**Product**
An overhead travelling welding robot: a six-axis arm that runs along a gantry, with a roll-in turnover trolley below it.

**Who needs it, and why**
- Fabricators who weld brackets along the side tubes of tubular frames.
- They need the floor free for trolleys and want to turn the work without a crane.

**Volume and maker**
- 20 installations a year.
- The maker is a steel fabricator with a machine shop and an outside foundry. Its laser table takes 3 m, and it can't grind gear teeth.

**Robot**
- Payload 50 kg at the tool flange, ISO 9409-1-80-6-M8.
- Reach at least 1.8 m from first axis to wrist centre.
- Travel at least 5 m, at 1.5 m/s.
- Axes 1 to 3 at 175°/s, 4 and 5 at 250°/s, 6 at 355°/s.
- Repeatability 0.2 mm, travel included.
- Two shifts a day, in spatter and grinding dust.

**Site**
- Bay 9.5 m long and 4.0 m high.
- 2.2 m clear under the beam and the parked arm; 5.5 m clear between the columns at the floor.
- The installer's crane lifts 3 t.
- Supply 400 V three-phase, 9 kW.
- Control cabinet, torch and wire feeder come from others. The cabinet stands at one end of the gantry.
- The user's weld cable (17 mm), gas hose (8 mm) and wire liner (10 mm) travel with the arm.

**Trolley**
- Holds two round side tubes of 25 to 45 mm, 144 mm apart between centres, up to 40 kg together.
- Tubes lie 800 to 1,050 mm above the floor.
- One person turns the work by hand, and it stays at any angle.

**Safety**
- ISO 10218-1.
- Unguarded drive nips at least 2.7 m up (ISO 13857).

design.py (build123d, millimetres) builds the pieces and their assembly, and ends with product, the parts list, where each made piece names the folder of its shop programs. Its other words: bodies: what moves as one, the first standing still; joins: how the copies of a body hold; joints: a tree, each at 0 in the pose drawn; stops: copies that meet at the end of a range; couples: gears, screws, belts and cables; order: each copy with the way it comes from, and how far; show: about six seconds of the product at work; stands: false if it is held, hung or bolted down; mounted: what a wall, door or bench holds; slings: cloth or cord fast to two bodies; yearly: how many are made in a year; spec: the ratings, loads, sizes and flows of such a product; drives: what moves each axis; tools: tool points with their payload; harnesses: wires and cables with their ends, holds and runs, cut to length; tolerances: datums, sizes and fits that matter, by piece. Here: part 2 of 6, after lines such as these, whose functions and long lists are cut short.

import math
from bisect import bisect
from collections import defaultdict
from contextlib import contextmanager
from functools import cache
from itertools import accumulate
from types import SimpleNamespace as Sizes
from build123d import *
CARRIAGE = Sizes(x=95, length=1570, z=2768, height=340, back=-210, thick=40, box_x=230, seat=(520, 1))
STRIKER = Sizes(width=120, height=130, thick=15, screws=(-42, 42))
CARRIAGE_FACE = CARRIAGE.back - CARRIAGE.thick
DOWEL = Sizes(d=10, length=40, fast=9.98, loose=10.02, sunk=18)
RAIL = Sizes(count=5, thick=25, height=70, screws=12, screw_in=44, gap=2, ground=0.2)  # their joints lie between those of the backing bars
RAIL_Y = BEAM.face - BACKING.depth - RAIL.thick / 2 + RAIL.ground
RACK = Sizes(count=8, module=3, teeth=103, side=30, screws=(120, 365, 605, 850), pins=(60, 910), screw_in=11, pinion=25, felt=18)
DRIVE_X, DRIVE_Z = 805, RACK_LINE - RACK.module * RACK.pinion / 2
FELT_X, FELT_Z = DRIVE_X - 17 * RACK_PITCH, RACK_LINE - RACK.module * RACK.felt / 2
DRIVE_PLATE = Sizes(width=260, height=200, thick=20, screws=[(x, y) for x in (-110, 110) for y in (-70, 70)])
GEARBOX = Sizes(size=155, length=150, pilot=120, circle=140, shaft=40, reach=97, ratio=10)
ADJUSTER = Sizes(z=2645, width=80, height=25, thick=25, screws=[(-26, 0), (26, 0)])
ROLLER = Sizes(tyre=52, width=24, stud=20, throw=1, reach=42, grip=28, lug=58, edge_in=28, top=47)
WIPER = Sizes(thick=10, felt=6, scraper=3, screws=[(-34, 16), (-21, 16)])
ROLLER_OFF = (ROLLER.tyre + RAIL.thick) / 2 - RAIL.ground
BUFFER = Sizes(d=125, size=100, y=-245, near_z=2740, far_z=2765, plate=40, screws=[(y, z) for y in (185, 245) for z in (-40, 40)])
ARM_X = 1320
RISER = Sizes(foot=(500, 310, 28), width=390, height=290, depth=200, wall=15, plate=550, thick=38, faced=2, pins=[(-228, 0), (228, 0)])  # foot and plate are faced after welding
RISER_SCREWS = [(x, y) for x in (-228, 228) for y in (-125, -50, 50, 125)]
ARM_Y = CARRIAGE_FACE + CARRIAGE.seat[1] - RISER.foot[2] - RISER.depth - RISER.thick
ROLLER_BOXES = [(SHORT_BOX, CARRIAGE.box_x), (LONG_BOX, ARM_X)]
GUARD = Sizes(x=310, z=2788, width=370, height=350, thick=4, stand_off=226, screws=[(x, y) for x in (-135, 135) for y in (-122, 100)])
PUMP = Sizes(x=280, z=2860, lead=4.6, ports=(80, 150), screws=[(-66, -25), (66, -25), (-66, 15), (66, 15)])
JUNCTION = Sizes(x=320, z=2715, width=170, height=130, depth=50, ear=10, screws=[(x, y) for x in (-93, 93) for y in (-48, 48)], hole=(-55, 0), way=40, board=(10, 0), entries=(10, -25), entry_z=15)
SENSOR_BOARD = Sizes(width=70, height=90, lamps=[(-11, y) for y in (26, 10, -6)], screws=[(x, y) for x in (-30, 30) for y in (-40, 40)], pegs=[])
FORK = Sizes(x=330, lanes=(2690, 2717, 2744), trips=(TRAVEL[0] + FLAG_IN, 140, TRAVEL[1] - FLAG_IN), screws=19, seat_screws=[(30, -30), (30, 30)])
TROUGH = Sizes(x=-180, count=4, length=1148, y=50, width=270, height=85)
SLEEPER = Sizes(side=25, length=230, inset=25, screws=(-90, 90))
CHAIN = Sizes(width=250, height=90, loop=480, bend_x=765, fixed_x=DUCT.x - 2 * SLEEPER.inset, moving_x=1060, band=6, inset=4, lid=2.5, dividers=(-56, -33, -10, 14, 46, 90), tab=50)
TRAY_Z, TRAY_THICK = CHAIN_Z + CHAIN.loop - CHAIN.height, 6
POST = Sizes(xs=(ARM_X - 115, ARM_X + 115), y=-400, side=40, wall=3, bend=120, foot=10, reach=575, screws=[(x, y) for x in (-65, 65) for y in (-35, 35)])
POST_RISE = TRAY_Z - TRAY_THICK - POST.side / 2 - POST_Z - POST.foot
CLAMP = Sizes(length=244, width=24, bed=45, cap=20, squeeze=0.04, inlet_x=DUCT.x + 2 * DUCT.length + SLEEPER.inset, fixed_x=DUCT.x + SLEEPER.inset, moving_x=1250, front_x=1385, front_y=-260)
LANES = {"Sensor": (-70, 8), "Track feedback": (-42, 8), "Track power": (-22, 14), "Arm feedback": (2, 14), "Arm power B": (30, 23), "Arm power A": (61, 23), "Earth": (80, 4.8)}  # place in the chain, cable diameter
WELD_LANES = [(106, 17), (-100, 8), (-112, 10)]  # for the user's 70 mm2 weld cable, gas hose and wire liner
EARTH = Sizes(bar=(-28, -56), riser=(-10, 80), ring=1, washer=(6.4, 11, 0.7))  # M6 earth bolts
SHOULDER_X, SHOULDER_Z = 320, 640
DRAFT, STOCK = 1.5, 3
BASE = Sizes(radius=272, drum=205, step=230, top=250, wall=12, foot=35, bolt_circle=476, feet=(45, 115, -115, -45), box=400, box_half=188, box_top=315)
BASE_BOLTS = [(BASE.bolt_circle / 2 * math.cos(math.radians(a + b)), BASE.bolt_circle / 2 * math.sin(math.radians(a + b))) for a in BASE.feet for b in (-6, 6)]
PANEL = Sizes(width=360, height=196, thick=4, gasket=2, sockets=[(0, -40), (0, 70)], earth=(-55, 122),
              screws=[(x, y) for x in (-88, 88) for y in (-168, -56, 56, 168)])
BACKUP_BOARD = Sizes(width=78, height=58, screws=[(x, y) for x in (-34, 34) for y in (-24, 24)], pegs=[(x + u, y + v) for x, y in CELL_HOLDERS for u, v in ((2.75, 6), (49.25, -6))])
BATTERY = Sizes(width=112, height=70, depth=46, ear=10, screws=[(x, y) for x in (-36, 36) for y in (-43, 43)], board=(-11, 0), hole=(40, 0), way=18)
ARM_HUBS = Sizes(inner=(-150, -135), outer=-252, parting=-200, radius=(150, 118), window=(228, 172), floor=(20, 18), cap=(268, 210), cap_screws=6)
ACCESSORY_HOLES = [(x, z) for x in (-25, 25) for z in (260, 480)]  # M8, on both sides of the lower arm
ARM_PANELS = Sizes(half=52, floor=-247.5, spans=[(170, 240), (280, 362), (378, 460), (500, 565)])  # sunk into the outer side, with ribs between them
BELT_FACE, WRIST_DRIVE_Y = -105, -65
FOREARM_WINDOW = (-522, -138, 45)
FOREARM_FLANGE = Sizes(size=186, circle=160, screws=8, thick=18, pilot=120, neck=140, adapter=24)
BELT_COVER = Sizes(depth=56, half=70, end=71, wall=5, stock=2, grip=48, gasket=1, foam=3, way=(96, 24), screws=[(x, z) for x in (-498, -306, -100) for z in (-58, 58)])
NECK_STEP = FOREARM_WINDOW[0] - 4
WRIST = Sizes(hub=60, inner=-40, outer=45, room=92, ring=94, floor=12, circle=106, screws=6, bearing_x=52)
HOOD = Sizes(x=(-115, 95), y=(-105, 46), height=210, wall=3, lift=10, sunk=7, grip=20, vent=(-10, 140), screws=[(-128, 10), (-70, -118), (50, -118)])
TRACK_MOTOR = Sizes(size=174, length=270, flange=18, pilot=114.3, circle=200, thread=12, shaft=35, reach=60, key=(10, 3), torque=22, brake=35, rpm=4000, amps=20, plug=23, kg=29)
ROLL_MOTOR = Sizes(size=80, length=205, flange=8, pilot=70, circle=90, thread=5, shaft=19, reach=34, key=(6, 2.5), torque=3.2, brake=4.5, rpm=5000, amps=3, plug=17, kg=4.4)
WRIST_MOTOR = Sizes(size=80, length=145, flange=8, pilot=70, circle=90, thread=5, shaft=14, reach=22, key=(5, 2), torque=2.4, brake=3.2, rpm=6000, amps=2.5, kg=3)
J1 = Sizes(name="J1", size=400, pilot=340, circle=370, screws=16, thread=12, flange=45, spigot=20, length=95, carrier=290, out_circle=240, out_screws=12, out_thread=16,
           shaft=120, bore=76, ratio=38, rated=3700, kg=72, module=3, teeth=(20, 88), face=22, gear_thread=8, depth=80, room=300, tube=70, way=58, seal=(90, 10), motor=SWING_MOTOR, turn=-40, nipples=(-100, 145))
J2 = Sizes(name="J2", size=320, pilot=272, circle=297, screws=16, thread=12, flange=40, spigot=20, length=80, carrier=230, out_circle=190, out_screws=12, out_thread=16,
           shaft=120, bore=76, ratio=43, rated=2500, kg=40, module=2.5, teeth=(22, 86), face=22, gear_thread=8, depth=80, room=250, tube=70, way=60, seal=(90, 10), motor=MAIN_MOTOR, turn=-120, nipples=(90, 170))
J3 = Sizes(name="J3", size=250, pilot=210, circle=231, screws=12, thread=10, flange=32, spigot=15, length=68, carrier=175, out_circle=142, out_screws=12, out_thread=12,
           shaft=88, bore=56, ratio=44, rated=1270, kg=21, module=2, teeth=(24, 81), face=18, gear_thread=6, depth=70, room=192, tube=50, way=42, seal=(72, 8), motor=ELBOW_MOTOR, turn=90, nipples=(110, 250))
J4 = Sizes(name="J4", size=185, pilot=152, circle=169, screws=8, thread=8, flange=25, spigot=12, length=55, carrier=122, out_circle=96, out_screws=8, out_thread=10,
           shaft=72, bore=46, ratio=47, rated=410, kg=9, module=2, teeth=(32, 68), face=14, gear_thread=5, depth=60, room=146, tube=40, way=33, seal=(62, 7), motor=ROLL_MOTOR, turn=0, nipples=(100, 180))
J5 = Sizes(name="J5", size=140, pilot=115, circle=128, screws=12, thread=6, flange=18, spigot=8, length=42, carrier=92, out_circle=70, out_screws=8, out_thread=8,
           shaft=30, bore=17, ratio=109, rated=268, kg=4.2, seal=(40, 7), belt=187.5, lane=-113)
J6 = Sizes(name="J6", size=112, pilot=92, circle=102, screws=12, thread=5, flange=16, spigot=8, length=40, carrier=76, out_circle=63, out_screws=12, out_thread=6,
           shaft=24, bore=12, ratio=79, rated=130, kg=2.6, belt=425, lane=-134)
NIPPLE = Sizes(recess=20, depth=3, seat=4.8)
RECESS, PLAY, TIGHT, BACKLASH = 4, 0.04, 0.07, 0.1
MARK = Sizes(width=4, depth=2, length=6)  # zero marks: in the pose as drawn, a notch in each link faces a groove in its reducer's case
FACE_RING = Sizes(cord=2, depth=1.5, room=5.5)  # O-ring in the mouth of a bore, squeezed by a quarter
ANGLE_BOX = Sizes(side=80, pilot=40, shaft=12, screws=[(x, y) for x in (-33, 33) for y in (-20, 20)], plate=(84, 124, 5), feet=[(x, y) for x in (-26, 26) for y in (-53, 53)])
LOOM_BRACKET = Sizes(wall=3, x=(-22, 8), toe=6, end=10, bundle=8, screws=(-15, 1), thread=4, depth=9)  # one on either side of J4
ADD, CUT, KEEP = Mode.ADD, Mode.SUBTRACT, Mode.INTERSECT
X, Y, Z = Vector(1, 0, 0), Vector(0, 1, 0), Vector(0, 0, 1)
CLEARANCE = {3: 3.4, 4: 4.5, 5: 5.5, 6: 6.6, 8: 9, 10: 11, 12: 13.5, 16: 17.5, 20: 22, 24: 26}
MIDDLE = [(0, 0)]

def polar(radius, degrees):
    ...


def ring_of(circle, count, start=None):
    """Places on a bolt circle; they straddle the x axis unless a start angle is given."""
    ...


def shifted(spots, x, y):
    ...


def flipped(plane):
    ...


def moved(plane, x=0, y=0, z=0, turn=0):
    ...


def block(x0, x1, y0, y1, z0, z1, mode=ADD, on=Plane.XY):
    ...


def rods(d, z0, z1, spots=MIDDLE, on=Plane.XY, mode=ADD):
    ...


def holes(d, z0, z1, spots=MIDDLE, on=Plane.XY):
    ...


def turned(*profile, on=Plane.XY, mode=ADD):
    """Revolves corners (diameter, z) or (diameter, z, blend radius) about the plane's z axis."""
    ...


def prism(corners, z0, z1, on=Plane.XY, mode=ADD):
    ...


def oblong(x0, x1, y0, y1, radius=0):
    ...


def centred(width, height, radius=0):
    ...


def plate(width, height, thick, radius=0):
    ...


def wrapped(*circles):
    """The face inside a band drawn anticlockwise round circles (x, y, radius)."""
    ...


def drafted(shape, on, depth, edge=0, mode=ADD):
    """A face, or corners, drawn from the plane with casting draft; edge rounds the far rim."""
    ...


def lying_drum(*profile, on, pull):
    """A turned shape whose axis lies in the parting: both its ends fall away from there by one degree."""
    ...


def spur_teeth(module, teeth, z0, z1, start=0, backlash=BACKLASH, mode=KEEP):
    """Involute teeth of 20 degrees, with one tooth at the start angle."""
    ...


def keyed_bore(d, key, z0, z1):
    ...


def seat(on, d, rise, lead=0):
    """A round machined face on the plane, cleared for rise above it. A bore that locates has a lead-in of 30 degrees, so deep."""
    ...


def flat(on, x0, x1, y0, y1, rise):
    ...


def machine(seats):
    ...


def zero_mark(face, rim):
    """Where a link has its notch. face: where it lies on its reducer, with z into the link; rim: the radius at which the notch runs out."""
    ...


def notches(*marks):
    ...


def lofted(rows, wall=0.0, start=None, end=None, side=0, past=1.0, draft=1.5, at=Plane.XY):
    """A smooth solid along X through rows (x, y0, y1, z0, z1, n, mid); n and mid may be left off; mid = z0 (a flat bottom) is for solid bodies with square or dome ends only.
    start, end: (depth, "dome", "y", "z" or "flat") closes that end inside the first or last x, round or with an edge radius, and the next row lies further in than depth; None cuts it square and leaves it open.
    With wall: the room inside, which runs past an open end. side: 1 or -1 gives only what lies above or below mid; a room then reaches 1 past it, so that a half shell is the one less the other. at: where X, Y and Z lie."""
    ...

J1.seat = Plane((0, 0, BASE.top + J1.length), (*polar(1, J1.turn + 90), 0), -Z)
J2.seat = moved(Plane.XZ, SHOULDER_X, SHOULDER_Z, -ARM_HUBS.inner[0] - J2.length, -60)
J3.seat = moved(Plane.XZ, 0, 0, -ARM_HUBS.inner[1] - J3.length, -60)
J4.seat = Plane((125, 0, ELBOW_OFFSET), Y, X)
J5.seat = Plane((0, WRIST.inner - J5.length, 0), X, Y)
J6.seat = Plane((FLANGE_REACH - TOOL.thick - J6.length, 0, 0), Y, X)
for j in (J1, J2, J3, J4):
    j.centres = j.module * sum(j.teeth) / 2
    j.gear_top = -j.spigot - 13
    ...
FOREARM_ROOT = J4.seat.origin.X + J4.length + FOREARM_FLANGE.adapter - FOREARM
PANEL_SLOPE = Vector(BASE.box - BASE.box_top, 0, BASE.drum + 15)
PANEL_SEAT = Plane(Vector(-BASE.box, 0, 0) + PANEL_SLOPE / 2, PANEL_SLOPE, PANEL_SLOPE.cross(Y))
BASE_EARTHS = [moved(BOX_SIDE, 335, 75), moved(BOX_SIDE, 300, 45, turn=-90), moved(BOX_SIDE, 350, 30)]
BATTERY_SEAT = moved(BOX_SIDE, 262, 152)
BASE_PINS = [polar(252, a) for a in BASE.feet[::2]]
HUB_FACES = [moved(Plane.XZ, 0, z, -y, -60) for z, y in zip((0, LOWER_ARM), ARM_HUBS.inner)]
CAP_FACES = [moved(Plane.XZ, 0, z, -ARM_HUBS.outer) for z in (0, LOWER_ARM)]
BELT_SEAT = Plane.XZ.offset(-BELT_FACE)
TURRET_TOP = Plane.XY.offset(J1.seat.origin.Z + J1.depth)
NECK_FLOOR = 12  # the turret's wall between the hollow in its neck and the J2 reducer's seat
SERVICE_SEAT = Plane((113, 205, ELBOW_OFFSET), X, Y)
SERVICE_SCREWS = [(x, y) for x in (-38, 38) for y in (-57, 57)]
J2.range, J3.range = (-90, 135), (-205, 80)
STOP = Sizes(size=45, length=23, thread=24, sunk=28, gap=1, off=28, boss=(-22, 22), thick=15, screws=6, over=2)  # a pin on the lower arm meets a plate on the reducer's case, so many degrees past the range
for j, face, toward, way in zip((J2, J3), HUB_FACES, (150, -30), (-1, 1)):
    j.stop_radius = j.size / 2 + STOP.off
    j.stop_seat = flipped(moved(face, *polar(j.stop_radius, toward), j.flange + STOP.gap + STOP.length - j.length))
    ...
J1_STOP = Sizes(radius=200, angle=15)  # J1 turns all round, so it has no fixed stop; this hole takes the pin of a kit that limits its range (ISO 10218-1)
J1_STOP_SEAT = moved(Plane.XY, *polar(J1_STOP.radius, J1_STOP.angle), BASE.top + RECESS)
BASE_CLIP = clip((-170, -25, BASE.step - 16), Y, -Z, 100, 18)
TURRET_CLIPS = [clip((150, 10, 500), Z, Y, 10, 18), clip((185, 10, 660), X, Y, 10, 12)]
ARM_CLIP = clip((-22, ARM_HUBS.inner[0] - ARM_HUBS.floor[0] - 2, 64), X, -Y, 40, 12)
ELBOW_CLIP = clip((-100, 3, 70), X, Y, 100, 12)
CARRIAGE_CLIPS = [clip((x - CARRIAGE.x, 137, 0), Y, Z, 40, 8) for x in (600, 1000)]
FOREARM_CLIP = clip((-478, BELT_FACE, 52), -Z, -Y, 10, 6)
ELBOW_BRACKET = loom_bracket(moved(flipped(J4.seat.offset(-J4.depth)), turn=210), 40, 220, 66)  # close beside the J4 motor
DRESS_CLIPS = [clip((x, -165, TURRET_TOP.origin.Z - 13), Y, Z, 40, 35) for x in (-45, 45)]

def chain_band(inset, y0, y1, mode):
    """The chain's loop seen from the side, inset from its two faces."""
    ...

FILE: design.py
def make_energy_chain():  # closed chain, its links drawn as one
    half, low, high = CHAIN.width / 2, -CHAIN.loop / 2, CHAIN.loop / 2 - CHAIN.height
    with BuildPart() as part:
        chain_band(0, -half, half, ADD)
        chain_band(0, CHAIN.band - half, half - CHAIN.band, CUT)
        chain_band(CHAIN.inset, CHAIN.band - half, half - CHAIN.band, ADD)
        chain_band(CHAIN.inset + CHAIN.lid, CHAIN.band - half, half - CHAIN.band, CUT)
        for on in (Plane.XY, Plane.ZY):  # seams in the lid
            block(-1.5, 1.5, CHAIN.band - half, half - CHAIN.band, -low - CHAIN.inset - 1, -low, CUT, on)
        for y in CHAIN.dividers:
            chain_band(CHAIN.inset + 1, -y - 1, -y + 1, ADD)
        for x, z in ((CHAIN.fixed_x - CHAIN.bend_x, low), (CHAIN.moving_x - CHAIN.bend_x, high)):  # end brackets
            block(x - 20, x + CHAIN.tab - 2, -half, half, z, z + 4)
            holes(CLEARANCE[6], z, z + 4, [(x + SLEEPER.inset, y) for y in SLEEPER.screws])
    return part.part


def make_cable_clamp(high):
    """Half of a strain relief bar; z = 0 is the plane of the cables."""
    with BuildPart() as part:
        prism(oblong(-CLAMP.width / 2, CLAMP.width / 2, -CLAMP.length / 2, CLAMP.length / 2, 4), 0, high)
        for y, d in [*LANES.values(), *WELD_LANES]:
            holes(d * (1 - CLAMP.squeeze), -CLAMP.width, CLAMP.width, [(y if high == CLAMP.cap else -y, 0)], Plane.YZ)
        holes(CLEARANCE[6] + 0.4, 0, high, [(0, y) for y in SLEEPER.screws])
    return part.part


def make_chain_post():
    with BuildPart() as part:
        with BuildLine(Plane.YZ) as path:
            FilletPolyline((0, 0), (0, POST_RISE), (POST.reach, POST_RISE), radius=POST.bend)
        with BuildSketch():
            RectangleRounded(POST.side, POST.side, 2 * POST.wall)
            RectangleRounded(POST.side - 2 * POST.wall, POST.side - 2 * POST.wall, POST.wall, mode=CUT)
        sweep(path=path.line)
    return part.part


def make_post_foot():
    with BuildPart() as part:
        plate(POST.xs[1] - POST.xs[0] + 70, 110, POST.foot, 10)
        holes(CLEARANCE[10], 0, POST.foot, POST.screws)
    return part.part


def make_chain_tray():
    left, right, half, front = CHAIN.moving_x - 40, POST.xs[1] + 75, TROUGH.width / 2, CLAMP.front_y - TROUGH.y
    with BuildPart() as part:
        prism([(left, -half, 10), (POST.xs[0] - 35, -half, 30), (POST.xs[0] - 35, front - 20, 10), (right, front - 20, 10), (right, half, 10), (left, half, 10)], 0, TRAY_THICK, moved(Plane.XY, -ARM_X))
        holes(6, 0, TRAY_THICK, [(x - ARM_X, y) for x in (CHAIN.moving_x + SLEEPER.inset, CLAMP.moving_x) for y in SLEEPER.screws] + [(CLAMP.front_x - ARM_X + x, front) for x in SLEEPER.screws])
    return part.part


# ---------------------------------------------------------------- Carriage
def on_carriage(spots, x, z):
    """Places round (x, z) of the product, on the carriage plate's own face."""
    return shifted(spots, x - CARRIAGE.x, z - CARRIAGE.z)


RISER_SEAT = flat(moved(Plane.XY, ARM_X - CARRIAGE.x, 0, -CARRIAGE.seat[1]), -CARRIAGE.seat[0] / 2, CARRIAGE.seat[0] / 2, -CARRIAGE.height, CARRIAGE.height, 2)
STRIKER_SEATS = [Plane((x, z - CARRIAGE.z, CARRIAGE_FACE - BUFFER.y), -Z, X * way) for x, z, way in ((0, BUFFER.near_z, -1), (CARRIAGE.length, BUFFER.far_z, 1))]
STRIKER_SCREWS = [(CARRIAGE.back - CARRIAGE.thick / 2 - BUFFER.y, z) for z in STRIKER.screws]


def make_carriage_plate():
    half, thick = CARRIAGE.height / 2, CARRIAGE.thick
    with BuildPart() as part:
        block(0, CARRIAGE.length, -half, half, -thick, 0)
        for side in (-1, 1):
            edge = Plane((0, side * half, -thick / 2), X, Y * side)
            for box, x in ROLLER_BOXES:
                faces, bolts, pins = ([(x - CARRIAGE.x + side * u, 0) for u in row] for row in (box.faces, box.screws, box.pins))
                for at, _ in faces:
                    prism(oblong(at - 30, at + 30, side * (half - 28), side * (half + 20), 10), -thick, 0, mode=CUT)
                holes(12, 0, -22, bolts, edge)
                holes(DOWEL.fast, 0, -DOWEL.sunk - 2, pins, edge)
        for end in STRIKER_SEATS:
            holes(10, 0, -20, STRIKER_SCREWS, end)
        machine([RISER_SEAT])
        holes(DOWEL.fast, 0, -DOWEL.sunk - 2, RISER.pins, RISER_SEAT.on)
        holes(110, -thick, 0, on_carriage(MIDDLE, DRIVE_X, DRIVE_Z))
        holes(16, 0, -thick, on_carriage(RISER_SCREWS, ARM_X, CARRIAGE.z) + on_carriage(DRIVE_PLATE.screws, DRIVE_X, DRIVE_Z))
        holes(10, 0, -18, on_carriage(GUARD.screws, GUARD.x, GUARD.z) + on_carriage(ADJUSTER.screws, DRIVE_X, ADJUSTER.z))
        holes(8, 0, -16, on_carriage(PUMP.screws, PUMP.x, PUMP.z))
        holes(5, 0, -12, on_carriage(JUNCTION.screws, JUNCTION.x, JUNCTION.z))
        holes(3, 0, -8, on_carriage(shifted(SENSOR_BOARD.screws, *JUNCTION.board), JUNCTION.x, JUNCTION.z))
        holes(JUNCTION.way, -thick, 0, on_carriage([JUNCTION.hole], JUNCTION.x, JUNCTION.z))
        clip_holes(*CARRIAGE_CLIPS)
        holes(12.5, -thick, 0, on_carriage(MIDDLE, FELT_X, FELT_Z))
        holes(5, -thick, 10 - thick, on_carriage(FORK.seat_screws, FORK.x, FORK.lanes[1]))
    return part.part


def make_striker_plate():
    with BuildPart() as part:
        plate(STRIKER.width, STRIKER.height, STRIKER.thick, 20)
        holes(CLEARANCE[10], 0, STRIKER.thick, STRIKER_SCREWS)
        holes(17, STRIKER.thick - 10, STRIKER.thick, STRIKER_SCREWS)
    return part.part


BOX_SCREW_Y = CARRIAGE.back - CARRIAGE.thick / 2 - RAIL_Y
LUG_Y = -ROLLER.width / 2 - 1


def roller_axles(box):
    """Planes on the faces that the rollers' studs stand on."""
    return [*(moved(Plane.XY, x, y, RAIL.gap) for x in box.faces for y in (-ROLLER_OFF, ROLLER_OFF)),
            *(moved(Plane.XZ, box.ends[way > 0] - way * ROLLER.edge_in, ROLLER.tyre / 2 - RAIL.ground, -LUG_Y) for way in box.lugs)]


def make_roller_box(box):
    """z = 0 is the rail's running edge, y = 0 its middle. A lug carries an edge roller."""
    low, top, corners = RAIL.gap, RAIL.gap + ROLLER.grip, []
    for way, end, last in zip((-1, 1), box.ends, (min(box.faces), max(box.faces))):
        root = end - way * ROLLER.lug
        lug = [(root, -66, 3), (root, LUG_Y - ROLLER.grip, 10), (end, LUG_Y - ROLLER.grip, 3), (end, LUG_Y, 3), (root - way * 6, LUG_Y, 10), (root - way * 6, 30, 3)]
        corners += [*(lug if way in box.lugs else [(end, -66, 3), (end, 30, 3)]), (last + way * 45, 62, 10)][::way]
    with BuildPart() as part:
        prism(corners, low, ROLLER.top)
        block(*(end - way * (ROLLER.lug - 10) * (way in box.lugs) for way, end in zip((-1, 1), box.ends)), -70, 70, top, ROLLER.top, CUT)
        for axle in roller_axles(box):
            holes(ROLLER.stud, 0, ROLLER.grip, on=axle)
        holes(CLEARANCE[12], low, top, [(x, BOX_SCREW_Y) for x in box.screws])
        holes(DOWEL.loose, low, top, [(x, BOX_SCREW_Y) for x in box.pins])
        for way, end in zip((-1, 1), box.ends):
            holes(5, end, end - way * 9, WIPER.screws, Plane.YZ)
    return part.part


def astride(gap, half=24, top=28, ear=True):
    """Corners of a fork that stands over the rail's edge, so far off it."""
    side = RAIL.thick / 2 - RAIL.ground + gap
    back = [(-41, top, 3), (-41, 5, 3), (-half, 5, 1)] if ear else [(-half, top, 3)]
    return [(-half, -24), (-side, -24), (-side, gap - RAIL.ground), (side, gap - RAIL.ground), (side, -24), (half, -24), (half, top, 3), *back]


def make_wiper_felt():
    with BuildPart() as part:
        prism(astride(0, 20, 10, ear=False), (WIPER.thick - WIPER.felt) / 2, (WIPER.thick + WIPER.felt) / 2)
    return part.part


def make_wiper_housing():
    with BuildPart() as part:
        prism(astride(1.5), 0, WIPER.thick)
        add(make_wiper_felt(), mode=CUT)
        holes(CLEARANCE[5] + 1, 0, WIPER.thick, WIPER.screws)
    return part.part


def make_rail_scraper(lower):
    """The lower ones also fill the space round their rail, to keep hands from the rollers."""
    corners = astride(0.5)
    if lower:
        side = corners[3][0]
        corners = [(-25, -70), (-side, -70), *corners[2:4], (side, -26), (77, -26, 10), (77, 54, 5), (-80, 54, 5), (-80, 5, 3), (-25, 5, 1)]
    with BuildPart() as part:
        prism(corners, 0, WIPER.scraper)
        holes(CLEARANCE[5] + 1.5, 0, WIPER.scraper, WIPER.screws)  # wide, for setting it to the rail
    return part.part


def make_guide_roller_stud():
    """The tyre runs off the stud's axis: turning the stud sets the preload."""
    with BuildPart() as part:
        turned((0, 0), (ROLLER.stud, 0), (ROLLER.stud, ROLLER.reach - 2), (ROLLER.stud - 2, ROLLER.reach - 1), (0, ROLLER.reach - 1))
        rods(31, -ROLLER.width - 1, 0, [(ROLLER.throw, 0)])
        hexagon(8, ROLLER.reach - 7, ROLLER.reach, CUT)
    return part.part


def make_guide_roller_tyre():
    with BuildPart() as part:
        turned((31 + PLAY, -ROLLER.width - 1), (ROLLER.tyre - PLAY, -ROLLER.width - 1, 1), (ROLLER.tyre - PLAY, -1, 1), (31 + PLAY, -1))
    return part.part


def make_drive_plate():
    thick = DRIVE_PLATE.thick
    with BuildPart() as part:
        plate(DRIVE_PLATE.width, DRIVE_PLATE.height, thick, 12)
        holes(GEARBOX.pilot, 0, thick)
        holes(CLEARANCE[10], 0, thick, ring_of(GEARBOX.circle, 4))
        holes(17, 0, 10.5, ring_of(GEARBOX.circle, 4))
        holes(CLEARANCE[16] + 1.5, 0, thick, DRIVE_PLATE.screws)  # wide, for setting the mesh
    return part.part


def make_mesh_adjuster():
    with BuildPart() as part:
        plate(ADJUSTER.width, ADJUSTER.height, ADJUSTER.thick)
        holes(CLEARANCE[10], 0, ADJUSTER.thick, ADJUSTER.screws)
        holes(10, -ADJUSTER.height, ADJUSTER.height, [(0, ADJUSTER.thick / 2)], Plane.XZ)
    return part.part


TRACK_KEY, PINION_Z = (12, 3), (67, GEARBOX.reach + 1)


def make_track_pinion():
    with BuildPart() as part:
        gear_blank(GEARBOX.shaft, RACK.module * (RACK.pinion + 2), *PINION_Z, hub=(60, 28))
        spur_teeth(RACK.module, RACK.pinion, 20, 100, backlash=0.05)
        keyed_bore(GEARBOX.shaft, TRACK_KEY, 20, 100)
    return part.part


def gear_blank(bore, tip, z0, z1, hub):
    turned((bore + 1, hub[1]), (hub[0] - 1, hub[1]), (hub[0], hub[1] + 0.5), (hub[0], z0), (tip, z0), (tip, z1), (bore + 1, z1), (bore, z1 - 0.5), (bore, hub[1] + 0.5))


def make_pinion_washer():
    with BuildPart() as part:
        rods(56, 0, 6)
        holes(CLEARANCE[12], 0, 6)
    return part.part


def make_track_gearbox_case():
    """z = 0 is the output face. Inside: the ring of the one planetary stage."""
    back, half = -GEARBOX.length, TRACK_MOTOR.size / 2
    with BuildPart() as part:
        turned((0, back), (140, back), (140, -96), (GEARBOX.size, -92), (GEARBOX.size, -2), (GEARBOX.size - 4, 0), (GEARBOX.pilot - PLAY, 0), (GEARBOX.pilot - PLAY, 14), (GEARBOX.pilot - 2, 15), (0, 15))
        prism(oblong(-half, half, -half, half, 12), back, back + 26)
        turned((0, back), (TRACK_MOTOR.pilot, back), (TRACK_MOTOR.pilot, back + 5), (60 + PLAY, back + 5), (60 + PLAY, -120.1), (80.1, -120.1), (80.1, -99.9), (60 + PLAY, -99.9), (60 + PLAY, -84),
               (128, -84), (128, -30), (55 + PLAY, -30), (55 + PLAY, 15), (0, 15), mode=CUT)
        holes(10, 0, -20, ring_of(GEARBOX.circle, 4))
        holes(TRACK_MOTOR.thread, back, back + 24, ring_of(TRACK_MOTOR.circle, 4))
    return part.part


def make_track_gearbox_carrier():  # planets without their teeth
    with BuildPart() as part:
        turned((0, -50), (120, -50), (120, -30.1), (55, -30.1), (55, 28), (GEARBOX.shaft, 28), (GEARBOX.shaft, GEARBOX.reach - 1), (GEARBOX.shaft - 2, GEARBOX.reach), (0, GEARBOX.reach))
        rods(56, -80, -50, ring_of(71, 3))
        block(0, GEARBOX.shaft / 2 + TRACK_KEY[1], -TRACK_KEY[0] / 2, TRACK_KEY[0] / 2, 34, GEARBOX.reach - 4)
        holes(12, GEARBOX.reach - 28, GEARBOX.reach)
    return part.part


def make_track_gearbox_sun():
    back = -GEARBOX.length
    with BuildPart() as part:
        turned((0, back + 8), (60, back + 8), (60, -120), (80, -120), (80, -100), (60, -100), (60, -84), (14, -84), (14, -51), (0, -51))
        keyed_bore(TRACK_MOTOR.shaft, TRACK_MOTOR.key, back, back + TRACK_MOTOR.reach + 1)
    return part.part


def make_felt_pinion():
    with BuildPart() as part:
        spur_teeth(RACK.module, RACK.felt, 12, 38, backlash=0.6, mode=ADD)
        holes(12 + 0.1, 0, 40)
    return part.part


def make_felt_pinion_axle():
    with BuildPart() as part:
        turned((3, -56), (12, -56), (12, 0), (24, 0), (24, 11.8), (12, 11.8), (12, 38.2), (20, 38.2), (20, 41), (0, 41), (0, 27), (3, 27))
        holes(2, -6, 6, [(0, 25)], Plane.XZ)  # lets the grease out into the felt
    return part.part


def make_riser_foot():
    with BuildPart() as part:
        plate(*RISER.foot, 12)
        holes(CLEARANCE[16], 0, RISER.foot[2], RISER_SCREWS)
        holes(DOWEL.loose, 0, RISER.foot[2], RISER.pins)
        prism(oblong(-140, 140, -90, 90, 40), 0, RISER.foot[2], mode=CUT)
    return part.part


def make_riser_shelf():
    with BuildPart() as part:
        block(-RISER.width / 2, RISER.width / 2, 0, RISER.depth, -RISER.wall, 0)
        holes(10, -RISER.wall, 0, shifted(POST.screws, 0, POST.y - ARM_Y - RISER.thick))
    return part.part


def make_riser_side():
    with BuildPart() as part:
        plate(RISER.depth, RISER.height - 2 * RISER.wall, RISER.wall)
        holes(6, 0, RISER.wall, [EARTH.riser])
    return part.part


def make_arm_plate():
    with BuildPart() as part:
        rods(RISER.plate, -RISER.thick, 0)
        holes(220, -RISER.thick, 0)
        holes(20, -RISER.thick, 0, BASE_BOLTS)
        holes(DOWEL.fast, 0, -DOWEL.sunk - 2, BASE_PINS)
    return part.part


def make_guard_plate():
    with BuildPart() as part:
        plate(GUARD.width, GUARD.height, GUARD.thick, 10)
        holes(CLEARANCE[10], 0, GUARD.thick, GUARD.screws)
    return part.part


def make_guard_post():
    with BuildPart() as part:
        plate(30, 30, GUARD.stand_off)
        holes(10, 0, 18)
        holes(10, GUARD.stand_off - 20, GUARD.stand_off)
    return part.part


def make_lubrication_pump():
    upright = Plane((0, 0, 150), X, Y)
    with BuildPart() as part:
        prism(oblong(-78, 78, -40, 30, 6), 0, 8)
        prism(oblong(-52, 52, -45, 50, 10), 0, 212)
        turned((0, 45), (116, 45), (116, 70), (108, 70), (108, 280), (114, 280), (114, 300, 6), (0, 303), on=upright)  # grease reservoir
        holes(CLEARANCE[8], 0, 8, PUMP.screws)
        rods(12, 50, 64, [(-5, z) for z in PUMP.ports], Plane.YZ)  # socket and grease outlet
    return part.part


def make_sensor_seat():
    with BuildPart() as part:
        prism(oblong(-18, 40, -42, 42, 4), 0, 12)
        holes(3, 4, 12, [(x, z - FORK.lanes[1]) for x in (-FORK.screws / 2, FORK.screws / 2) for z in FORK.lanes])
        holes(CLEARANCE[5], 0, 12, FORK.seat_screws)
    return part.part


def make_optical_fork():
    with BuildPart() as part:
        plate(26, 14, 4, 3)
        block(-3.5, 3.5, -7, 7, 0, 26)
        block(-4, 4, -2.5, 2.5, 13, 26, CUT)
        holes(CLEARANCE[3], 0, 4, [(-FORK.screws / 2, 0), (FORK.screws / 2, 0)])
    return part.part


def eared_box(s):
    """A cover, open at z = 0, with an ear for each screw."""
    with BuildPart() as shell:
        plate(s.width, s.height, s.depth, 8)
        fillet(shell.edges().group_by(Axis.Z)[-1], 4)
        for x, y in s.screws:
            prism(oblong(x - 10, x + 10, y - 9, y + 9, 4), 0, s.ear)
        prism(centred(s.width - 6, s.height - 6, 5), 0, s.depth - 3, mode=CUT)
        holes(CLEARANCE[6], 0, s.ear, s.screws)
    add(shell.part)


def make_junction_box():
    half = JUNCTION.width / 2
    with BuildPart() as part:
        eared_box(JUNCTION)
        holes(4.2, 0, JUNCTION.depth, shifted(SENSOR_BOARD.lamps, *JUNCTION.board))
        for y in JUNCTION.entries:
            prism(oblong(y - 7, y + 7, -10, 24, 6), half - 4, half + 1, Plane.YZ, CUT)
    return part.part


def make_cable_grommet(cable):
    """Fills a notch of the junction box; x = 0 is the outside of its wall."""
    with BuildPart() as part:
        prism([(-7, 0), (7, 0), (7, 24, 6), (-7, 24, 6)], -3, 0, Plane.YZ)
        for x in (-5, 0):
            prism([(-9, 0), (9, 0), (9, 26, 8), (-9, 26, 8)], x, x + 2, Plane.YZ)
        holes(cable * (1 - CLAMP.squeeze), -5, 2, [(0, JUNCTION.entry_z)], Plane.YZ)
    return part.part


def make_cable_bush():
    d = JUNCTION.way
    with BuildPart() as part:
        turned((d - 4, -12), (d - 1, -12), (d + 0.6, -8), (d, -8), (d + 0.6, -4), (d, -4), (d, 0), (d + 5, 0), (d + 5, 2.5, 1), (d - 4, 2.5, 2))
    return part.part


def make_light_pipe():
    with BuildPart() as part:
        turned((0, -36), (4, -36), (4, 0), (7, 0), (7, 4, 3), (0, 4))
    return part.part


def make_board(sizes):
    with BuildPart() as part:
        plate(sizes.width, sizes.height, 1.6)
        holes(3.2, 0, 1.6, sizes.screws)
        for spot in sizes.pegs:
            holes(2.6, 0, 1.6, [spot])
    return part.part


# ---------------------------------------------------------------- Arm castings
def gear_room(j):
    """The core behind a reducer: gear room, pinion pocket and cable way, with its print."""
    with BuildPart() as core:
        out, wide = 75 if j is J4 else 45, max(j.room + 2, j.module * (j.teeth[1] + 2) + 16)
        turned((0, -j.depth + 5), (j.tube + 6, -j.depth + 5), (j.tube + 6, j.room_back), (wide, j.room_back, 4), (wide, j.gear_top + 3), (j.room, j.gear_top + 9), (j.room, -6), (j.room - 6, out), (0, out + 5), on=j.seat)
        pocket = min(j.module * (j.teeth[0] + 2) + 30, j.motor.circle - 3 * j.motor.thread)
        turned((0, -j.depth + 3.5), (pocket, -j.depth + 3.5), (pocket, j.gear_top + 3, 2), (0, j.gear_top + 3), on=moved(j.seat, j.centres))
    return core.part


def o_ring_cord(j):
    return 3 if j.spigot > 12 else 2


def drive_seats(j):
    back = flipped(j.seat.offset(-j.depth))
    return [seat(j.seat.offset(-j.spigot - 1), j.pilot, j.spigot + 2, lead=o_ring_cord(j)),
            seat(flipped(j.motor_seat).offset(-4.5), j.motor.pilot, 5.5, lead=FACE_RING.depth + 0.3), seat(flipped(j.motor_seat).offset(-FACE_RING.depth), j.motor.pilot + FACE_RING.room, 2),
            seat(back.offset(-j.seal[1]), j.seal[0], j.seal[1] + 1, lead=0.8)]


def drive_holes(j):
    holes(j.thread, 0, -1.5 * j.thread, ring_of(j.circle, j.screws), j.seat)
    holes(j.motor.thread, 0, 2 * j.motor.thread + 1, ring_of(j.motor.circle, 4), j.motor_seat)
    holes(10, -j.depth - 8, j.room_back + 1, j.grease, j.seat)  # grease in and out, M10 x 1
    for spot in j.grease:
        turned((0, -6), (NIPPLE.recess, -6), (NIPPLE.recess, NIPPLE.depth), (0, NIPPLE.depth + 0.3 * NIPPLE.recess), on=moved(j.seat, *spot, -j.depth), mode=CUT)

def bracket_holes(bracket):
    holes(LOOM_BRACKET.thread, 0, -LOOM_BRACKET.depth, bracket.screws, bracket.on)


def clip_holes(*clips):
    for c in clips:
        holes(6, 0, -12, on=c.on)


def foot_pockets(grow):
    """Scallops in the base's drum, down to its four feet."""
    for a in BASE.feet:
        top = moved(Plane.XY, z=BASE.top + 20, turn=a)
        drafted(oblong(205 - grow, 340, -58 - grow, 58 + grow, 22 + grow), top, (-60 if grow else BASE.foot + 2) - top.origin.Z, 0 if grow else 5, CUT)


@cache
def base_body():
    with BuildPart() as body:
        turned((0, -STOCK), (2 * BASE.radius, -STOCK), (2 * BASE.radius - 12, BASE.drum, 16), (476, BASE.drum + 2, 5), (470, BASE.step, 8),
               (336, BASE.step + 1, 5), (330, BASE.top + RECESS + STOCK), (0, BASE.top + RECESS + STOCK))
        with BuildPart():  # connector box
            drafted(oblong(-BASE.box - 5, -150, -BASE.box_half - 3, BASE.box_half + 3, 12), Plane.XY.offset(-STOCK), PANEL_SLOPE.Z + STOCK, 5)
            block(-200, 200, -250, 250, 0, 200, CUT, PANEL_SEAT)
        foot_pockets(0)
        drafted(wrapped((150, 0, 30), (J1_STOP.radius, 0, 30)), moved(Plane.XY, z=BASE.drum, turn=J1_STOP.angle), BASE.top + RECESS + STOCK - BASE.drum)
    return body.part


@cache
def base_core():
    with BuildPart() as core:
        inside = 2 * (BASE.radius - BASE.wall)
        turned((0, -10), (inside, -10), (inside - 12, BASE.drum - BASE.wall, 8), (446, BASE.drum - BASE.wall, 5), (440, BASE.step - 16, 5), (300, BASE.step - 16, 4),
               (290, BASE.top - 27, 4), (J1.tube, BASE.top - 27, 8), (J1.tube, BASE.top + 5), (J1.tube - 4, BASE.top + 45), (0, BASE.top + 45))
        with BuildPart():
            prism(oblong(-BASE.box + 10, -165, -BASE.box_half + 16, BASE.box_half - 16), BASE.wall, BASE.drum - 2)
            block(-200, 200, -250, 250, -14, 200, CUT, PANEL_SEAT)
        foot_pockets(BASE.wall)
        prism(oblong(-70, 70, -148, 148, 10), -18, 1, PANEL_SEAT)  # window under the connector plate
        with BuildPart():  # its print
            drafted(oblong(-BASE.box + 12, -BASE.box_top - 9, -158, 158), Plane.XY.offset(10), BASE.drum)
            block(-200, 200, -250, 250, -200, 0, CUT, PANEL_SEAT)
    return core.part


BASE_SEATS = [flat(flipped(Plane.XY), -BASE.box - 10, BASE.radius + 5, -BASE.radius - 5, BASE.radius + 5, STOCK + 1),
              seat(Plane.XY.offset(BASE.top + RECESS), 345, STOCK + 1), seat(J1_STOP_SEAT, 90, STOCK + 1), seat(Plane.XY.offset(BASE.top), J1.carrier, RECESS + 1, lead=0.8)]
BASE_EYES = [polar(190, a) for a in (0, 80, 180, -80)]  # M8 lifting holes through the deck
BASE_OUTPUT = J1.seat.offset(J1.length)
BASE_MARK = zero_mark(BASE_OUTPUT, 164)


def make_arm_base():
    with BuildPart() as base:
        add(base_body())
        add(base_core(), mode=CUT)
        machine(BASE_SEATS)
        holes(CLEARANCE[20], 0, BASE.foot, BASE_BOLTS)
        holes(36, BASE.foot, BASE.foot + 6, BASE_BOLTS)
        holes(CLEARANCE[J1.out_thread], 0, 25, ring_of(J1.out_circle, J1.out_screws), BASE_OUTPUT)
        holes(28, 25, 30, ring_of(J1.out_circle, J1.out_screws), BASE_OUTPUT)
        holes(8, BASE.step - 18, BASE.step + 3, BASE_EYES)
        holes(6, 0, -12, PANEL.screws, PANEL_SEAT)
        for on in (BASE_CLIP.on, *BASE_EARTHS):
            holes(6, 0, -20, on=on)
        holes(DOWEL.loose, 0, 25, BASE_PINS)
        holes(STOP.thread, 0, -45, on=J1_STOP_SEAT)
        holes(5, 0, -11, BATTERY.screws, BATTERY_SEAT)
        holes(3, 0, -8, shifted(BACKUP_BOARD.screws, *BATTERY.board), BATTERY_SEAT)
        holes(BATTERY.way, 0, -20, [BATTERY.hole], BATTERY_SEAT)
        notches(BASE_MARK)
    return base.part


@cache
def turret_body():
    low, top = J1.seat.origin.Z, TURRET_TOP.origin.Z
    motor, pad = J2.motor_seat.origin, J1.motor_seat.origin
    with BuildPart() as body:
        lying_drum((0, low - 6), (416, low - 6), (412, top - 34, 25), (340, top - 1), (0, top - 1), on=moved(Plane.XY, turn=180), pull=Y)
        lying_drum((0, top - 9), (106, top - 9), (104, top + 4), (0, top + 4), on=moved(Plane.XY, turn=180), pull=Y)
        drafted(oblong(pad.X - 82, pad.X + 82, low + 6, top + 9, 12), Plane.XZ, -pad.Y - 76, 5)  # J1 motor pad
        with BuildPart():  # pad for the dress clips
            drafted(oblong(-105, 55, low + 21, top + 1.5), Plane.XZ, 210)
            rods(402, low, top + 9, mode=KEEP)
        cheek = wrapped((125, low + 20, 22), (290, low + 60, 62), (SHOULDER_X, SHOULDER_Z, 174), (132, 592, 30))
        drafted(cheek, Plane.XZ, -J2.seat.origin.Y + STOCK)
        drafted(cheek, Plane.XZ, -motor.Y - STOCK)
        lobe = oblong(motor.X - 110, motor.X + 80, motor.Z - 86, motor.Z + 60, 30)
        drafted(lobe, Plane.XZ, -J2.seat.origin.Y + STOCK + 1)
        drafted(lobe, Plane.XZ, -motor.Y - STOCK - 1)
        with BuildPart():  # buttress from the disc to the shoulder
            drafted(wrapped((60, low + 30, 27), (330, low + 62, 22)), Plane.XZ, 200)
            prism([(0, 10), (0, -192), (90, -180, 100), (300, -135, 80), (360, -60), (360, 10)], low - 20, top + 60, mode=KEEP)
        drafted(wrapped((222, low + 100, 12), (180, low + 150, 14), (145, low + 172, 16), (145, low + 108, 16)), Plane.XZ.offset(80), -68, 5, CUT)
    return body.part


def turret_cores():
    with BuildPart() as neck:  # hollow under the shoulder, open toward the motors; its floor ties the buttress to the cheek
        room = wrapped((190, 378, 14), (285, 392, 24), (322, 418, 20), (292, 450, 20), (216, 400, 14))
        drafted(room, Plane.XZ, -J2.seat.origin.Y - NECK_FLOOR, 5)
        drafted(room, Plane.XZ, -45)
    with BuildPart() as shoulder:
        add(gear_room(J2))
        extrude(Plane.XZ.offset(9) * wrapped((183, 585, 30), (234, 510, 24), (270, 640, 30), (185, 660, 26)), 33, dir=-Y)  # lightens the cheek
    return [gear_room(J1), shoulder.part, neck.part]


TURRET_SEATS = [flat(flipped(Plane.XY.offset(J1.seat.origin.Z)), -215, 330, -215, 215, 14),
                flat(moved(TURRET_TOP, J1.motor_seat.origin.X, J1.motor_seat.origin.Y), -90, 90, -76, 85, 12), flat(TURRET_TOP, -112, 65, -65, 65, 12),
                flat(moved(J2.seat, turn=60), -230, 190, -208, 190, 6), flat(flipped(moved(J2.seat, z=-J2.depth, turn=60)), -230, 190, -190, 190, 6),
                *drive_seats(J1), *drive_seats(J2)]


def make_turret():
    with BuildPart() as turret:
        add(turret_body())
        add(turret_cores(), mode=CUT)
        machine(TURRET_SEATS)
        drive_holes(J1)
        drive_holes(J2)
        holes(18, -HOOD.sunk, 3, HOOD.screws, TURRET_TOP)
        holes(5, -HOOD.sunk, -17, HOOD.screws, TURRET_TOP)
        clip_holes(*TURRET_CLIPS, *DRESS_CLIPS)
        for c in DRESS_CLIPS:
            holes(18, 0, 14, on=c.on)
    return turret.part


# Along the arm; its height; its outer and inner side; fullness; parting
LOWER_ARM_ROWS = [(x, -half, half, outer, inner, 4, ARM_HUBS.parting) for x, half, outer, inner in (
    (50, 128, -246, -156), (150, 112, -250, -156), (280, 94, -252, -155), (420, 86, -252, -152), (550, 88, -250, -148), (660, 98, -246, -143))]
ALONG_LOWER_ARM = Plane((0, 0, 0), Z, Y)


@cache
def lower_arm_body():
    with BuildPart() as body:
        add(lofted(LOWER_ARM_ROWS, at=ALONG_LOWER_ARM))
        for face, radius, inner in zip(HUB_FACES, ARM_HUBS.radius, ARM_HUBS.inner):
            middle, top = inner - ARM_HUBS.parting, inner - ARM_HUBS.outer + STOCK
            turned((0, -RECESS - STOCK), (2 * radius - 10, -RECESS - STOCK, 10), (2 * radius, middle), (2 * radius - 8, top, 12), (0, top), on=moved(face, turn=60))
        for _, y, z in (j.stop_seat.origin for j in (J2, J3)):  # bosses for the stop pins
            drafted(wrapped(*((x, z, 25) for x in STOP.boss)), Plane.XZ.offset(170), -170 - y - STOCK)
        for z0, z1 in ARM_PANELS.spans:
            drafted(oblong(-ARM_PANELS.half, ARM_PANELS.half, z0, z1, 14), Plane.XZ.offset(10 - ARM_PANELS.floor), -10, 3, CUT)
    return body.part


@cache
def lower_arm_core():
    with BuildPart() as core:
        add(lofted(LOWER_ARM_ROWS, 11, at=ALONG_LOWER_ARM))
        for face, window, floor, inner in zip(HUB_FACES, ARM_HUBS.window, ARM_HUBS.floor, ARM_HUBS.inner):
            top = inner - ARM_HUBS.outer
            holes(window + 12, -10, floor + 1, on=moved(face, turn=60))
            turned((0, floor + 2), (window + 22, floor + 2, 8), (window + 22, top - 18, 5), (window, top - 14), (window - 4, top + 40), (0, top + 40), on=moved(face, turn=60))
    return core.part


LOWER_ARM_SEATS = [*(seat(flipped(face).offset(RECESS), 2 * radius, STOCK + 1) for face, radius in zip(HUB_FACES, ARM_HUBS.radius)),
                   *(seat(flipped(face), j.carrier, RECESS + 1, lead=0.8) for face, j in zip(HUB_FACES, (J2, J3))),
                   *(seat(flipped(face).offset(-floor - 3), j.tube, floor + 4) for face, j, floor in zip(HUB_FACES, (J2, J3), ARM_HUBS.floor)),
                   *(seat(face, 2 * radius, STOCK + 1) for face, radius in zip(CAP_FACES, ARM_HUBS.radius)), *(seat(j.stop_seat, 100, STOCK + 1) for j in (J2, J3))]
LOWER_ARM_MARKS = [zero_mark(face, radius - 8) for face, radius in zip(HUB_FACES, ARM_HUBS.radius)]


def make_lower_arm():
    with BuildPart() as arm:
        add(lower_arm_body())
        add(lower_arm_core(), mode=CUT)
        machine(LOWER_ARM_SEATS)
        for j, face, floor, cap_face, cap in zip((J2, J3), HUB_FACES, ARM_HUBS.floor, CAP_FACES, ARM_HUBS.cap):
            holes(CLEARANCE[j.out_thread], 0, floor, ring_of(j.out_circle, j.out_screws), face)
            holes(1.5 * j.out_thread + 4, floor, floor + 4, ring_of(j.out_circle, j.out_screws), face)
            holes(5, 0, -10, ring_of(cap - 16, ARM_HUBS.cap_screws, 0), cap_face)
            holes(STOP.thread, 0, -45, on=j.stop_seat)
        notches(*LOWER_ARM_MARKS)
        clip_holes(ARM_CLIP)
        holes(8, 0, -ARM_HUBS.outer + 1, ACCESSORY_HOLES, Plane.XZ)
    return arm.part


@cache
def elbow_body():
    motor = J3.motor_seat.origin
    with BuildPart() as body:
        lying_drum((0, -J4.depth - 4), (212, -J4.depth - 4, 14), (218, 0), (212, 45, 5), (0, 45), on=moved(J4.seat, turn=90), pull=Y)
        drafted(oblong(-56, 76, -76, 76, 18), SERVICE_SEAT.offset(-SERVICE_SEAT.origin.Y), SERVICE_SEAT.origin.Y + STOCK, 4)  # J4 motor pad and service box
        cheek = wrapped((0, 0, 136), (motor.X, motor.Z, 92), (110, 165, 36))
        drafted(cheek, Plane.XZ, -J3.seat.origin.Y + STOCK)
        drafted(cheek, Plane.XZ, -motor.Y - STOCK)
        drafted(wrapped((122, 75, 10), (122, 105, 10), (92, 112, 10)), Plane.XZ.offset(75), -60, 4, CUT)
        drafted(oblong(-36, 36, -50, 50, 14), SERVICE_SEAT.offset(5), -58, 6, CUT)
    return body.part


def elbow_cores():
    return [gear_room(J3), gear_room(J4)]


ELBOW_SEATS = [seat(J3.seat, J3.size + 6, 5), flat(flipped(moved(J3.seat, z=-J3.depth, turn=60)), -145, 155, -85, 190, 5),
               seat(J4.seat, J4.size + 5, 68), flat(flipped(J4.seat.offset(-J4.depth)), -115, 215, -115, 42, 12), flat(SERVICE_SEAT, -60, 80, -80, 80, 5),
               *drive_seats(J3), *drive_seats(J4)]


def make_elbow_housing():
    with BuildPart() as elbow:
        add(elbow_body())
        add(elbow_cores(), mode=CUT)
        machine(ELBOW_SEATS)
        drive_holes(J3)
        drive_holes(J4)
        holes(5, 0, -10, SERVICE_SCREWS, SERVICE_SEAT)
        clip_holes(ELBOW_CLIP)
        bracket_holes(ELBOW_BRACKET)
    return elbow.part


# From the wrist centre; its two sides; its height; fullness
FOREARM_ROWS = [(x, y0, y1, -half, half, n, 0) for x, y0, y1, half, n in (
    (FOREARM_ROOT + 10, -60, 60, 60, 2), (-760, -64, 58, 60, 2.3), (-700, -104, 44, 62, 3), (-640, -134, 14, 66, 4.5), (-580, -142, -10, 70, 7),
    (-530, -138, -14, 71, 8), (-470, -114, -14, 71, 8), (-300, -114, -14, 71, 8), (-126, -114, -14, 71, 8))]


@cache
def forearm_body():
    with BuildPart() as body:
        add(lofted(FOREARM_ROWS, end=(10, "flat")))
        nose = FOREARM_ROWS[-1][0]
        prism([(nose - 3, -90), (nose + 5, -90), (nose + 5, 90), (nose - 3, 90), (nose - 0.5, 0)], -100, 200, Plane.XZ, CUT)  # draft
        root = Plane.YZ.offset(FOREARM_ROOT)
        lying_drum((0, -4), (FOREARM_FLANGE.size, -4), (FOREARM_FLANGE.size, FOREARM_FLANGE.thick + 4), (0, FOREARM_FLANGE.thick + 4), on=moved(root, turn=90), pull=Z)
        turned((0, 15), (138, 15), (100, 45), (0, 45), on=moved(root, turn=90))
        for side in (-1, 1):  # cheek that carries the wrist
            drafted([(-135, -109, 3), (-20, -109, 3), (-20, -77, 3), (-78, -68, 20), (-135, -62, 3)], Plane.XY, side * 69)
        lying_drum((0, -28), (154, -28, 4), (154, 4, 4), (0, 4), on=J5.seat, pull=Z)
        for side in (-1, 1):  # flat back and belly
            block(-660, 100, -200, 100, side * BELT_COVER.half, side * 100, CUT)
    return body.part


@cache
def forearm_core():
    start, end, half = FOREARM_WINDOW
    with BuildPart() as core:
        add(lofted(FOREARM_ROWS, 8, end=(10, "flat"), past=-12))
        block(start, 0, -200, BELT_FACE + 12, -100, 100, CUT)
        turned((0, -52), (84, -50), (88, 30), (0, 30), on=moved(Plane.YZ.offset(FOREARM_ROOT), turn=90))
        for side in (-1, 1):
            drafted(oblong(start - 2, end, -165, BELT_FACE + 20, 6), Plane.XY, side * half)
    return core.part


FOREARM_SEATS = [seat(flipped(Plane.YZ.offset(FOREARM_ROOT)), FOREARM_FLANGE.size + 6, 8), seat(flipped(Plane.YZ.offset(FOREARM_ROOT + 6)), FOREARM_FLANGE.pilot, 7, lead=0.8),
                 flat(BELT_SEAT, NECK_STEP, 85, -85, 85, 40), seat(J5.seat, J5.size + 18, 20), seat(J5.seat.offset(-J5.spigot - 1), J5.pilot, J5.spigot + 2, lead=o_ring_cord(J5)),
                 seat(BELT_SEAT.offset(-15), J5.seal[0], 16, lead=0.8)]


def make_forearm():
    with BuildPart() as forearm:
        add(forearm_body())
        add(forearm_core(), mode=CUT)
        machine(FOREARM_SEATS)
        root, screws = Plane.YZ.offset(FOREARM_ROOT), ring_of(FOREARM_FLANGE.circle, FOREARM_FLANGE.screws)
        holes(CLEARANCE[10], 0, FOREARM_FLANGE.thick, screws, root)
        turned(*oblong(FOREARM_FLANGE.neck, FOREARM_FLANGE.size + 6, FOREARM_FLANGE.thick, FOREARM_FLANGE.thick + 5), on=root, mode=CUT)
        holes(J5.thread, 0, -14, ring_of(J5.circle, J5.screws), J5.seat)
        holes(5, 0, -13, BELT_COVER.screws + [spot for j in (J5, J6) for spot in shifted(ANGLE_BOX.feet, -j.belt, 0)], BELT_SEAT)
        holes(6, 0, -13, on=FOREARM_CLIP.on)
    return forearm.part


WRIST_FACE = J5.seat.offset(J5.length)
WRIST_LID = J5.seat.offset(J5.length - WRIST.inner + WRIST.outer)
WRIST_MARK = zero_mark(WRIST_FACE, WRIST.hub - 2)


@cache
def wrist_body():
    with BuildPart() as body:
        width, end = WRIST.outer - WRIST.inner, J6.seat.origin.X
        lying_drum((0, -RECESS - STOCK), (2 * WRIST.hub - 4, -RECESS - STOCK, 4), (2 * WRIST.hub + 4, width / 2, 150), (2 * WRIST.hub, width + STOCK, 3), (0, width + STOCK), on=moved(WRIST_FACE, turn=180), pull=Z)
        lying_drum((0, 30), (78, 30), (80, 66, 20), (J6.size + 3, 90, 10), (J6.size + 3, end + STOCK), (0, end + STOCK), on=Plane.YZ, pull=Z)
    return body.part


def wrist_cores():
    with BuildPart() as hub:
        turned((0, WRIST.floor + 2), (WRIST.room, WRIST.floor + 2, 3), (WRIST.room, 140), (0, 142), on=moved(WRIST_FACE, turn=180))
    with BuildPart() as barrel:
        turned((0, 66), (46, 66, 4), (70, 96), (70, 160), (0, 162), on=Plane.YZ)
    return [hub.part, barrel.part]


WRIST_SEATS = [seat(flipped(WRIST_FACE).offset(RECESS), 2 * WRIST.hub + 2, 6), seat(flipped(WRIST_FACE), J5.carrier, RECESS + 1, lead=0.8),
               seat(flipped(WRIST_FACE).offset(-8), 28, 9, lead=0.8), seat(flipped(WRIST_FACE).offset(-WRIST.floor - 3), 25, 8),
               seat(WRIST_LID, 2 * WRIST.hub + 6, 18), seat(WRIST_LID.offset(-FACE_RING.depth), WRIST.ring + 2 * FACE_RING.cord, 2),
               seat(J6.seat, J6.size + 8, 6), seat(J6.seat.offset(-J6.spigot - 1), J6.pilot, J6.spigot + 2, lead=o_ring_cord(J6)),
               seat(Plane.YZ.offset(WRIST.bearing_x), 27.99, 16, lead=2), seat(Plane.YZ.offset(WRIST.room / 2 - 3), 25, 10)]  # 27.99 JS7 is 28 M7


def make_wrist_housing():
    with BuildPart() as wrist:
        add(wrist_body())
        add(wrist_cores(), mode=CUT)
        machine(WRIST_SEATS)
        holes(CLEARANCE[J5.out_thread], 0, WRIST.floor, ring_of(J5.out_circle, J5.out_screws), WRIST_FACE)
        holes(15, WRIST.floor, WRIST.floor + 3, ring_of(J5.out_circle, J5.out_screws), WRIST_FACE)
        holes(4, 0, -9, ring_of(WRIST.circle, WRIST.screws), WRIST_LID)
        holes(J6.thread, 0, -10, ring_of(J6.circle, J6.screws), J6.seat)
        notches(WRIST_MARK)
    return wrist.part


# ---------------------------------------------------------------- Servo motors; z = 0 is the flange's face
def motor_stations(m):
    """Where the body ends, the brake begins and the winding begins."""
    end = -round(0.85 * m.length)
    return end, end + 6 + round(0.17 * m.length), -m.flange - 6


def socket_rise(m):
    return 26 if m.plug > 23 else 16


def motor_sockets(m):
    """Power and encoder socket: planes on their mouths, z the way the plug comes out."""
    if m is WRIST_MOTOR:
        return [Plane((m.size / 2 + 8, y, -30), Y, -Z) for y in (9, -9)]
    end, way = motor_stations(m)[0], -1 if m is ROLL_MOTOR else 1
    return [Plane((m.size / 2 + socket_rise(m), 22 * way, end + z), Z, Y * way) for z in (34 + socket_rise(m), 16)]


def make_motor_stator(m):
    end, brake, front = motor_stations(m)
    half = m.size / 2
    with BuildPart() as part:
        prism(oblong(-half, half, -half, half, m.thread), -m.flange, 0)
        with BuildSketch(Plane.XY.offset(end)):
            RegularPolygon(half, 8, major_radius=False, rotation=22.5)
        extrude(amount=-end - 1)
        turned((0, 0), (m.pilot - PLAY, 0), (m.pilot - PLAY, 3.2), (m.pilot - 0.6, 3.5), (0, 3.5))
        holes(round(0.6 * m.size), end + 6, front)
        holes(m.shaft + PLAY, end, 3.5)
        holes(CLEARANCE[m.thread], -m.flange, 0, ring_of(m.circle, 4))
        if m is WRIST_MOTOR:
            block(half, half + 15, -17, 17, -30, -12)
        else:
            block(half, half + 2 * socket_rise(m) - 2, -10, 10, end + 4, end + 34 + 2 * socket_rise(m))
            for mouth, d in zip(motor_sockets(m), (m.plug, 12)):
                turned((0, -12), (d, -12), (d, 0), (d - 2, 0), (d - 2, -11), (d - 6, -11), (d - 6, -1), (0, -1), on=mouth)
    return part.part


def make_motor_rotor(m):
    end, brake, front = motor_stations(m)
    drum = round(0.6 * m.size) - 2
    with BuildPart() as part:
        turned((0, end - 10), (m.shaft, end - 10), (m.shaft, brake + 4), (drum, brake + 4), (drum, front - 4), (m.shaft + 8, front - 4), (m.shaft + 8, front - 0.1),
               (m.shaft, front - 0.1), (m.shaft, m.reach - 1), (m.shaft - 2, m.reach), (0, m.reach))
        block(0, m.shaft / 2 + m.key[1], -m.key[0] / 2, m.key[0] / 2, 7, m.reach - 2)
    return part.part


def make_motor_brake(m):
    end, brake, _ = motor_stations(m)
    with BuildPart() as part:
        rods(round(0.6 * m.size), end + 6, brake)
        holes(m.shaft + 1, end, brake)
    return part.part


def make_motor_encoder(m):
    end, half = motor_stations(m)[0], round(0.4 * m.size)
    with BuildPart() as part:
        prism(oblong(-half, half, -half, half, half / 2), -m.length, end)
        fillet(part.edges().group_by(Axis.Z)[0], 5)
        holes(m.shaft + 1, end - 12, end)
        holes(half, -m.length, 2 - m.length)
    return part.part


# ---------------------------------------------------------------- Cycloidal reducers
def reducer_stations(j):
    """The case's bore, and where the two discs begin and end."""
    front = j.length - 2 * j.out_thread - 4
    return round((j.pilot + j.carrier) / 2), round(0.4 * front - 0.6 * j.spigot), front


def make_reducer_case(j):
    inside, back, front = reducer_stations(j)
    cord, middle, pilot = o_ring_cord(j), -j.spigot / 2, j.pilot - PLAY
    with BuildPart() as part:
        turned((inside, -j.spigot), (j.pilot - 2, -j.spigot), (pilot, 1 - j.spigot), (pilot, middle - 0.7 * cord), (j.pilot - 1.5 * cord, middle - 0.7 * cord),
               (j.pilot - 1.5 * cord, middle + 0.7 * cord), (pilot, middle + 0.7 * cord), (pilot, 0), (j.size, 0), (j.size, j.flange - 1), (j.size - 2, j.flange),
               (j.pilot, j.flange), (j.pilot, j.length - 7), (inside, j.length - 7))
        rods(round(inside / j.ratio * 1.4, 1), back, front, ring_of(inside, j.ratio + 1))  # pin ring
        holes(CLEARANCE[j.thread], 0, j.flange, ring_of(j.circle, j.screws))
        block(-j.pilot / 2, MARK.depth - j.pilot / 2, -MARK.width / 2, MARK.width / 2, j.length - 17, j.length, CUT)
    return part.part


def carrier_posts(j):
    return round((j.carrier - j.shaft) / 5), ring_of(round((j.carrier + j.shaft + 8) / 2), 8)


def make_reducer_carrier(j):
    _, back, front = reducer_stations(j)
    post, spots = carrier_posts(j)
    with BuildPart() as part:
        turned((0, front), (j.carrier, front), (j.carrier, j.length - 6), (j.carrier - PLAY, j.length - 5), (j.carrier - PLAY, j.length - 0.5), (j.carrier - 1, j.length), (0, j.length))
        rods(j.carrier, 1 - j.spigot, back)
        rods(post, back, front, spots)
        holes(j.shaft + PLAY, -j.spigot, front + 6)
        holes(j.out_thread, j.length, j.length - 1.8 * j.out_thread, ring_of(j.out_circle, j.out_screws))
        if j is J5:
            holes(22, 0, j.length)
        elif j is not J6:
            holes(j.tube, 0, j.length)
            holes(j.tube + 8, j.length - 4, j.length)
    return part.part


def make_reducer_disc(j):  # drawn without its eccentricity
    inside, back, front = reducer_stations(j)
    post, spots = carrier_posts(j)
    lobe = inside / j.ratio * 0.7
    crest = inside / 2 - lobe - 0.3
    with BuildPart() as part:
        rods(2 * crest, 0, (front - back) / 2 - 1)
        holes(2.4 * lobe, 0, front - back, ring_of(2 * crest + lobe, j.ratio))
        holes(post + 2, 0, front - back, spots)
        holes(j.shaft + 6.2, 0, front - back)
    return part.part


def main_bearing_width(j):
    return j.out_thread - 1
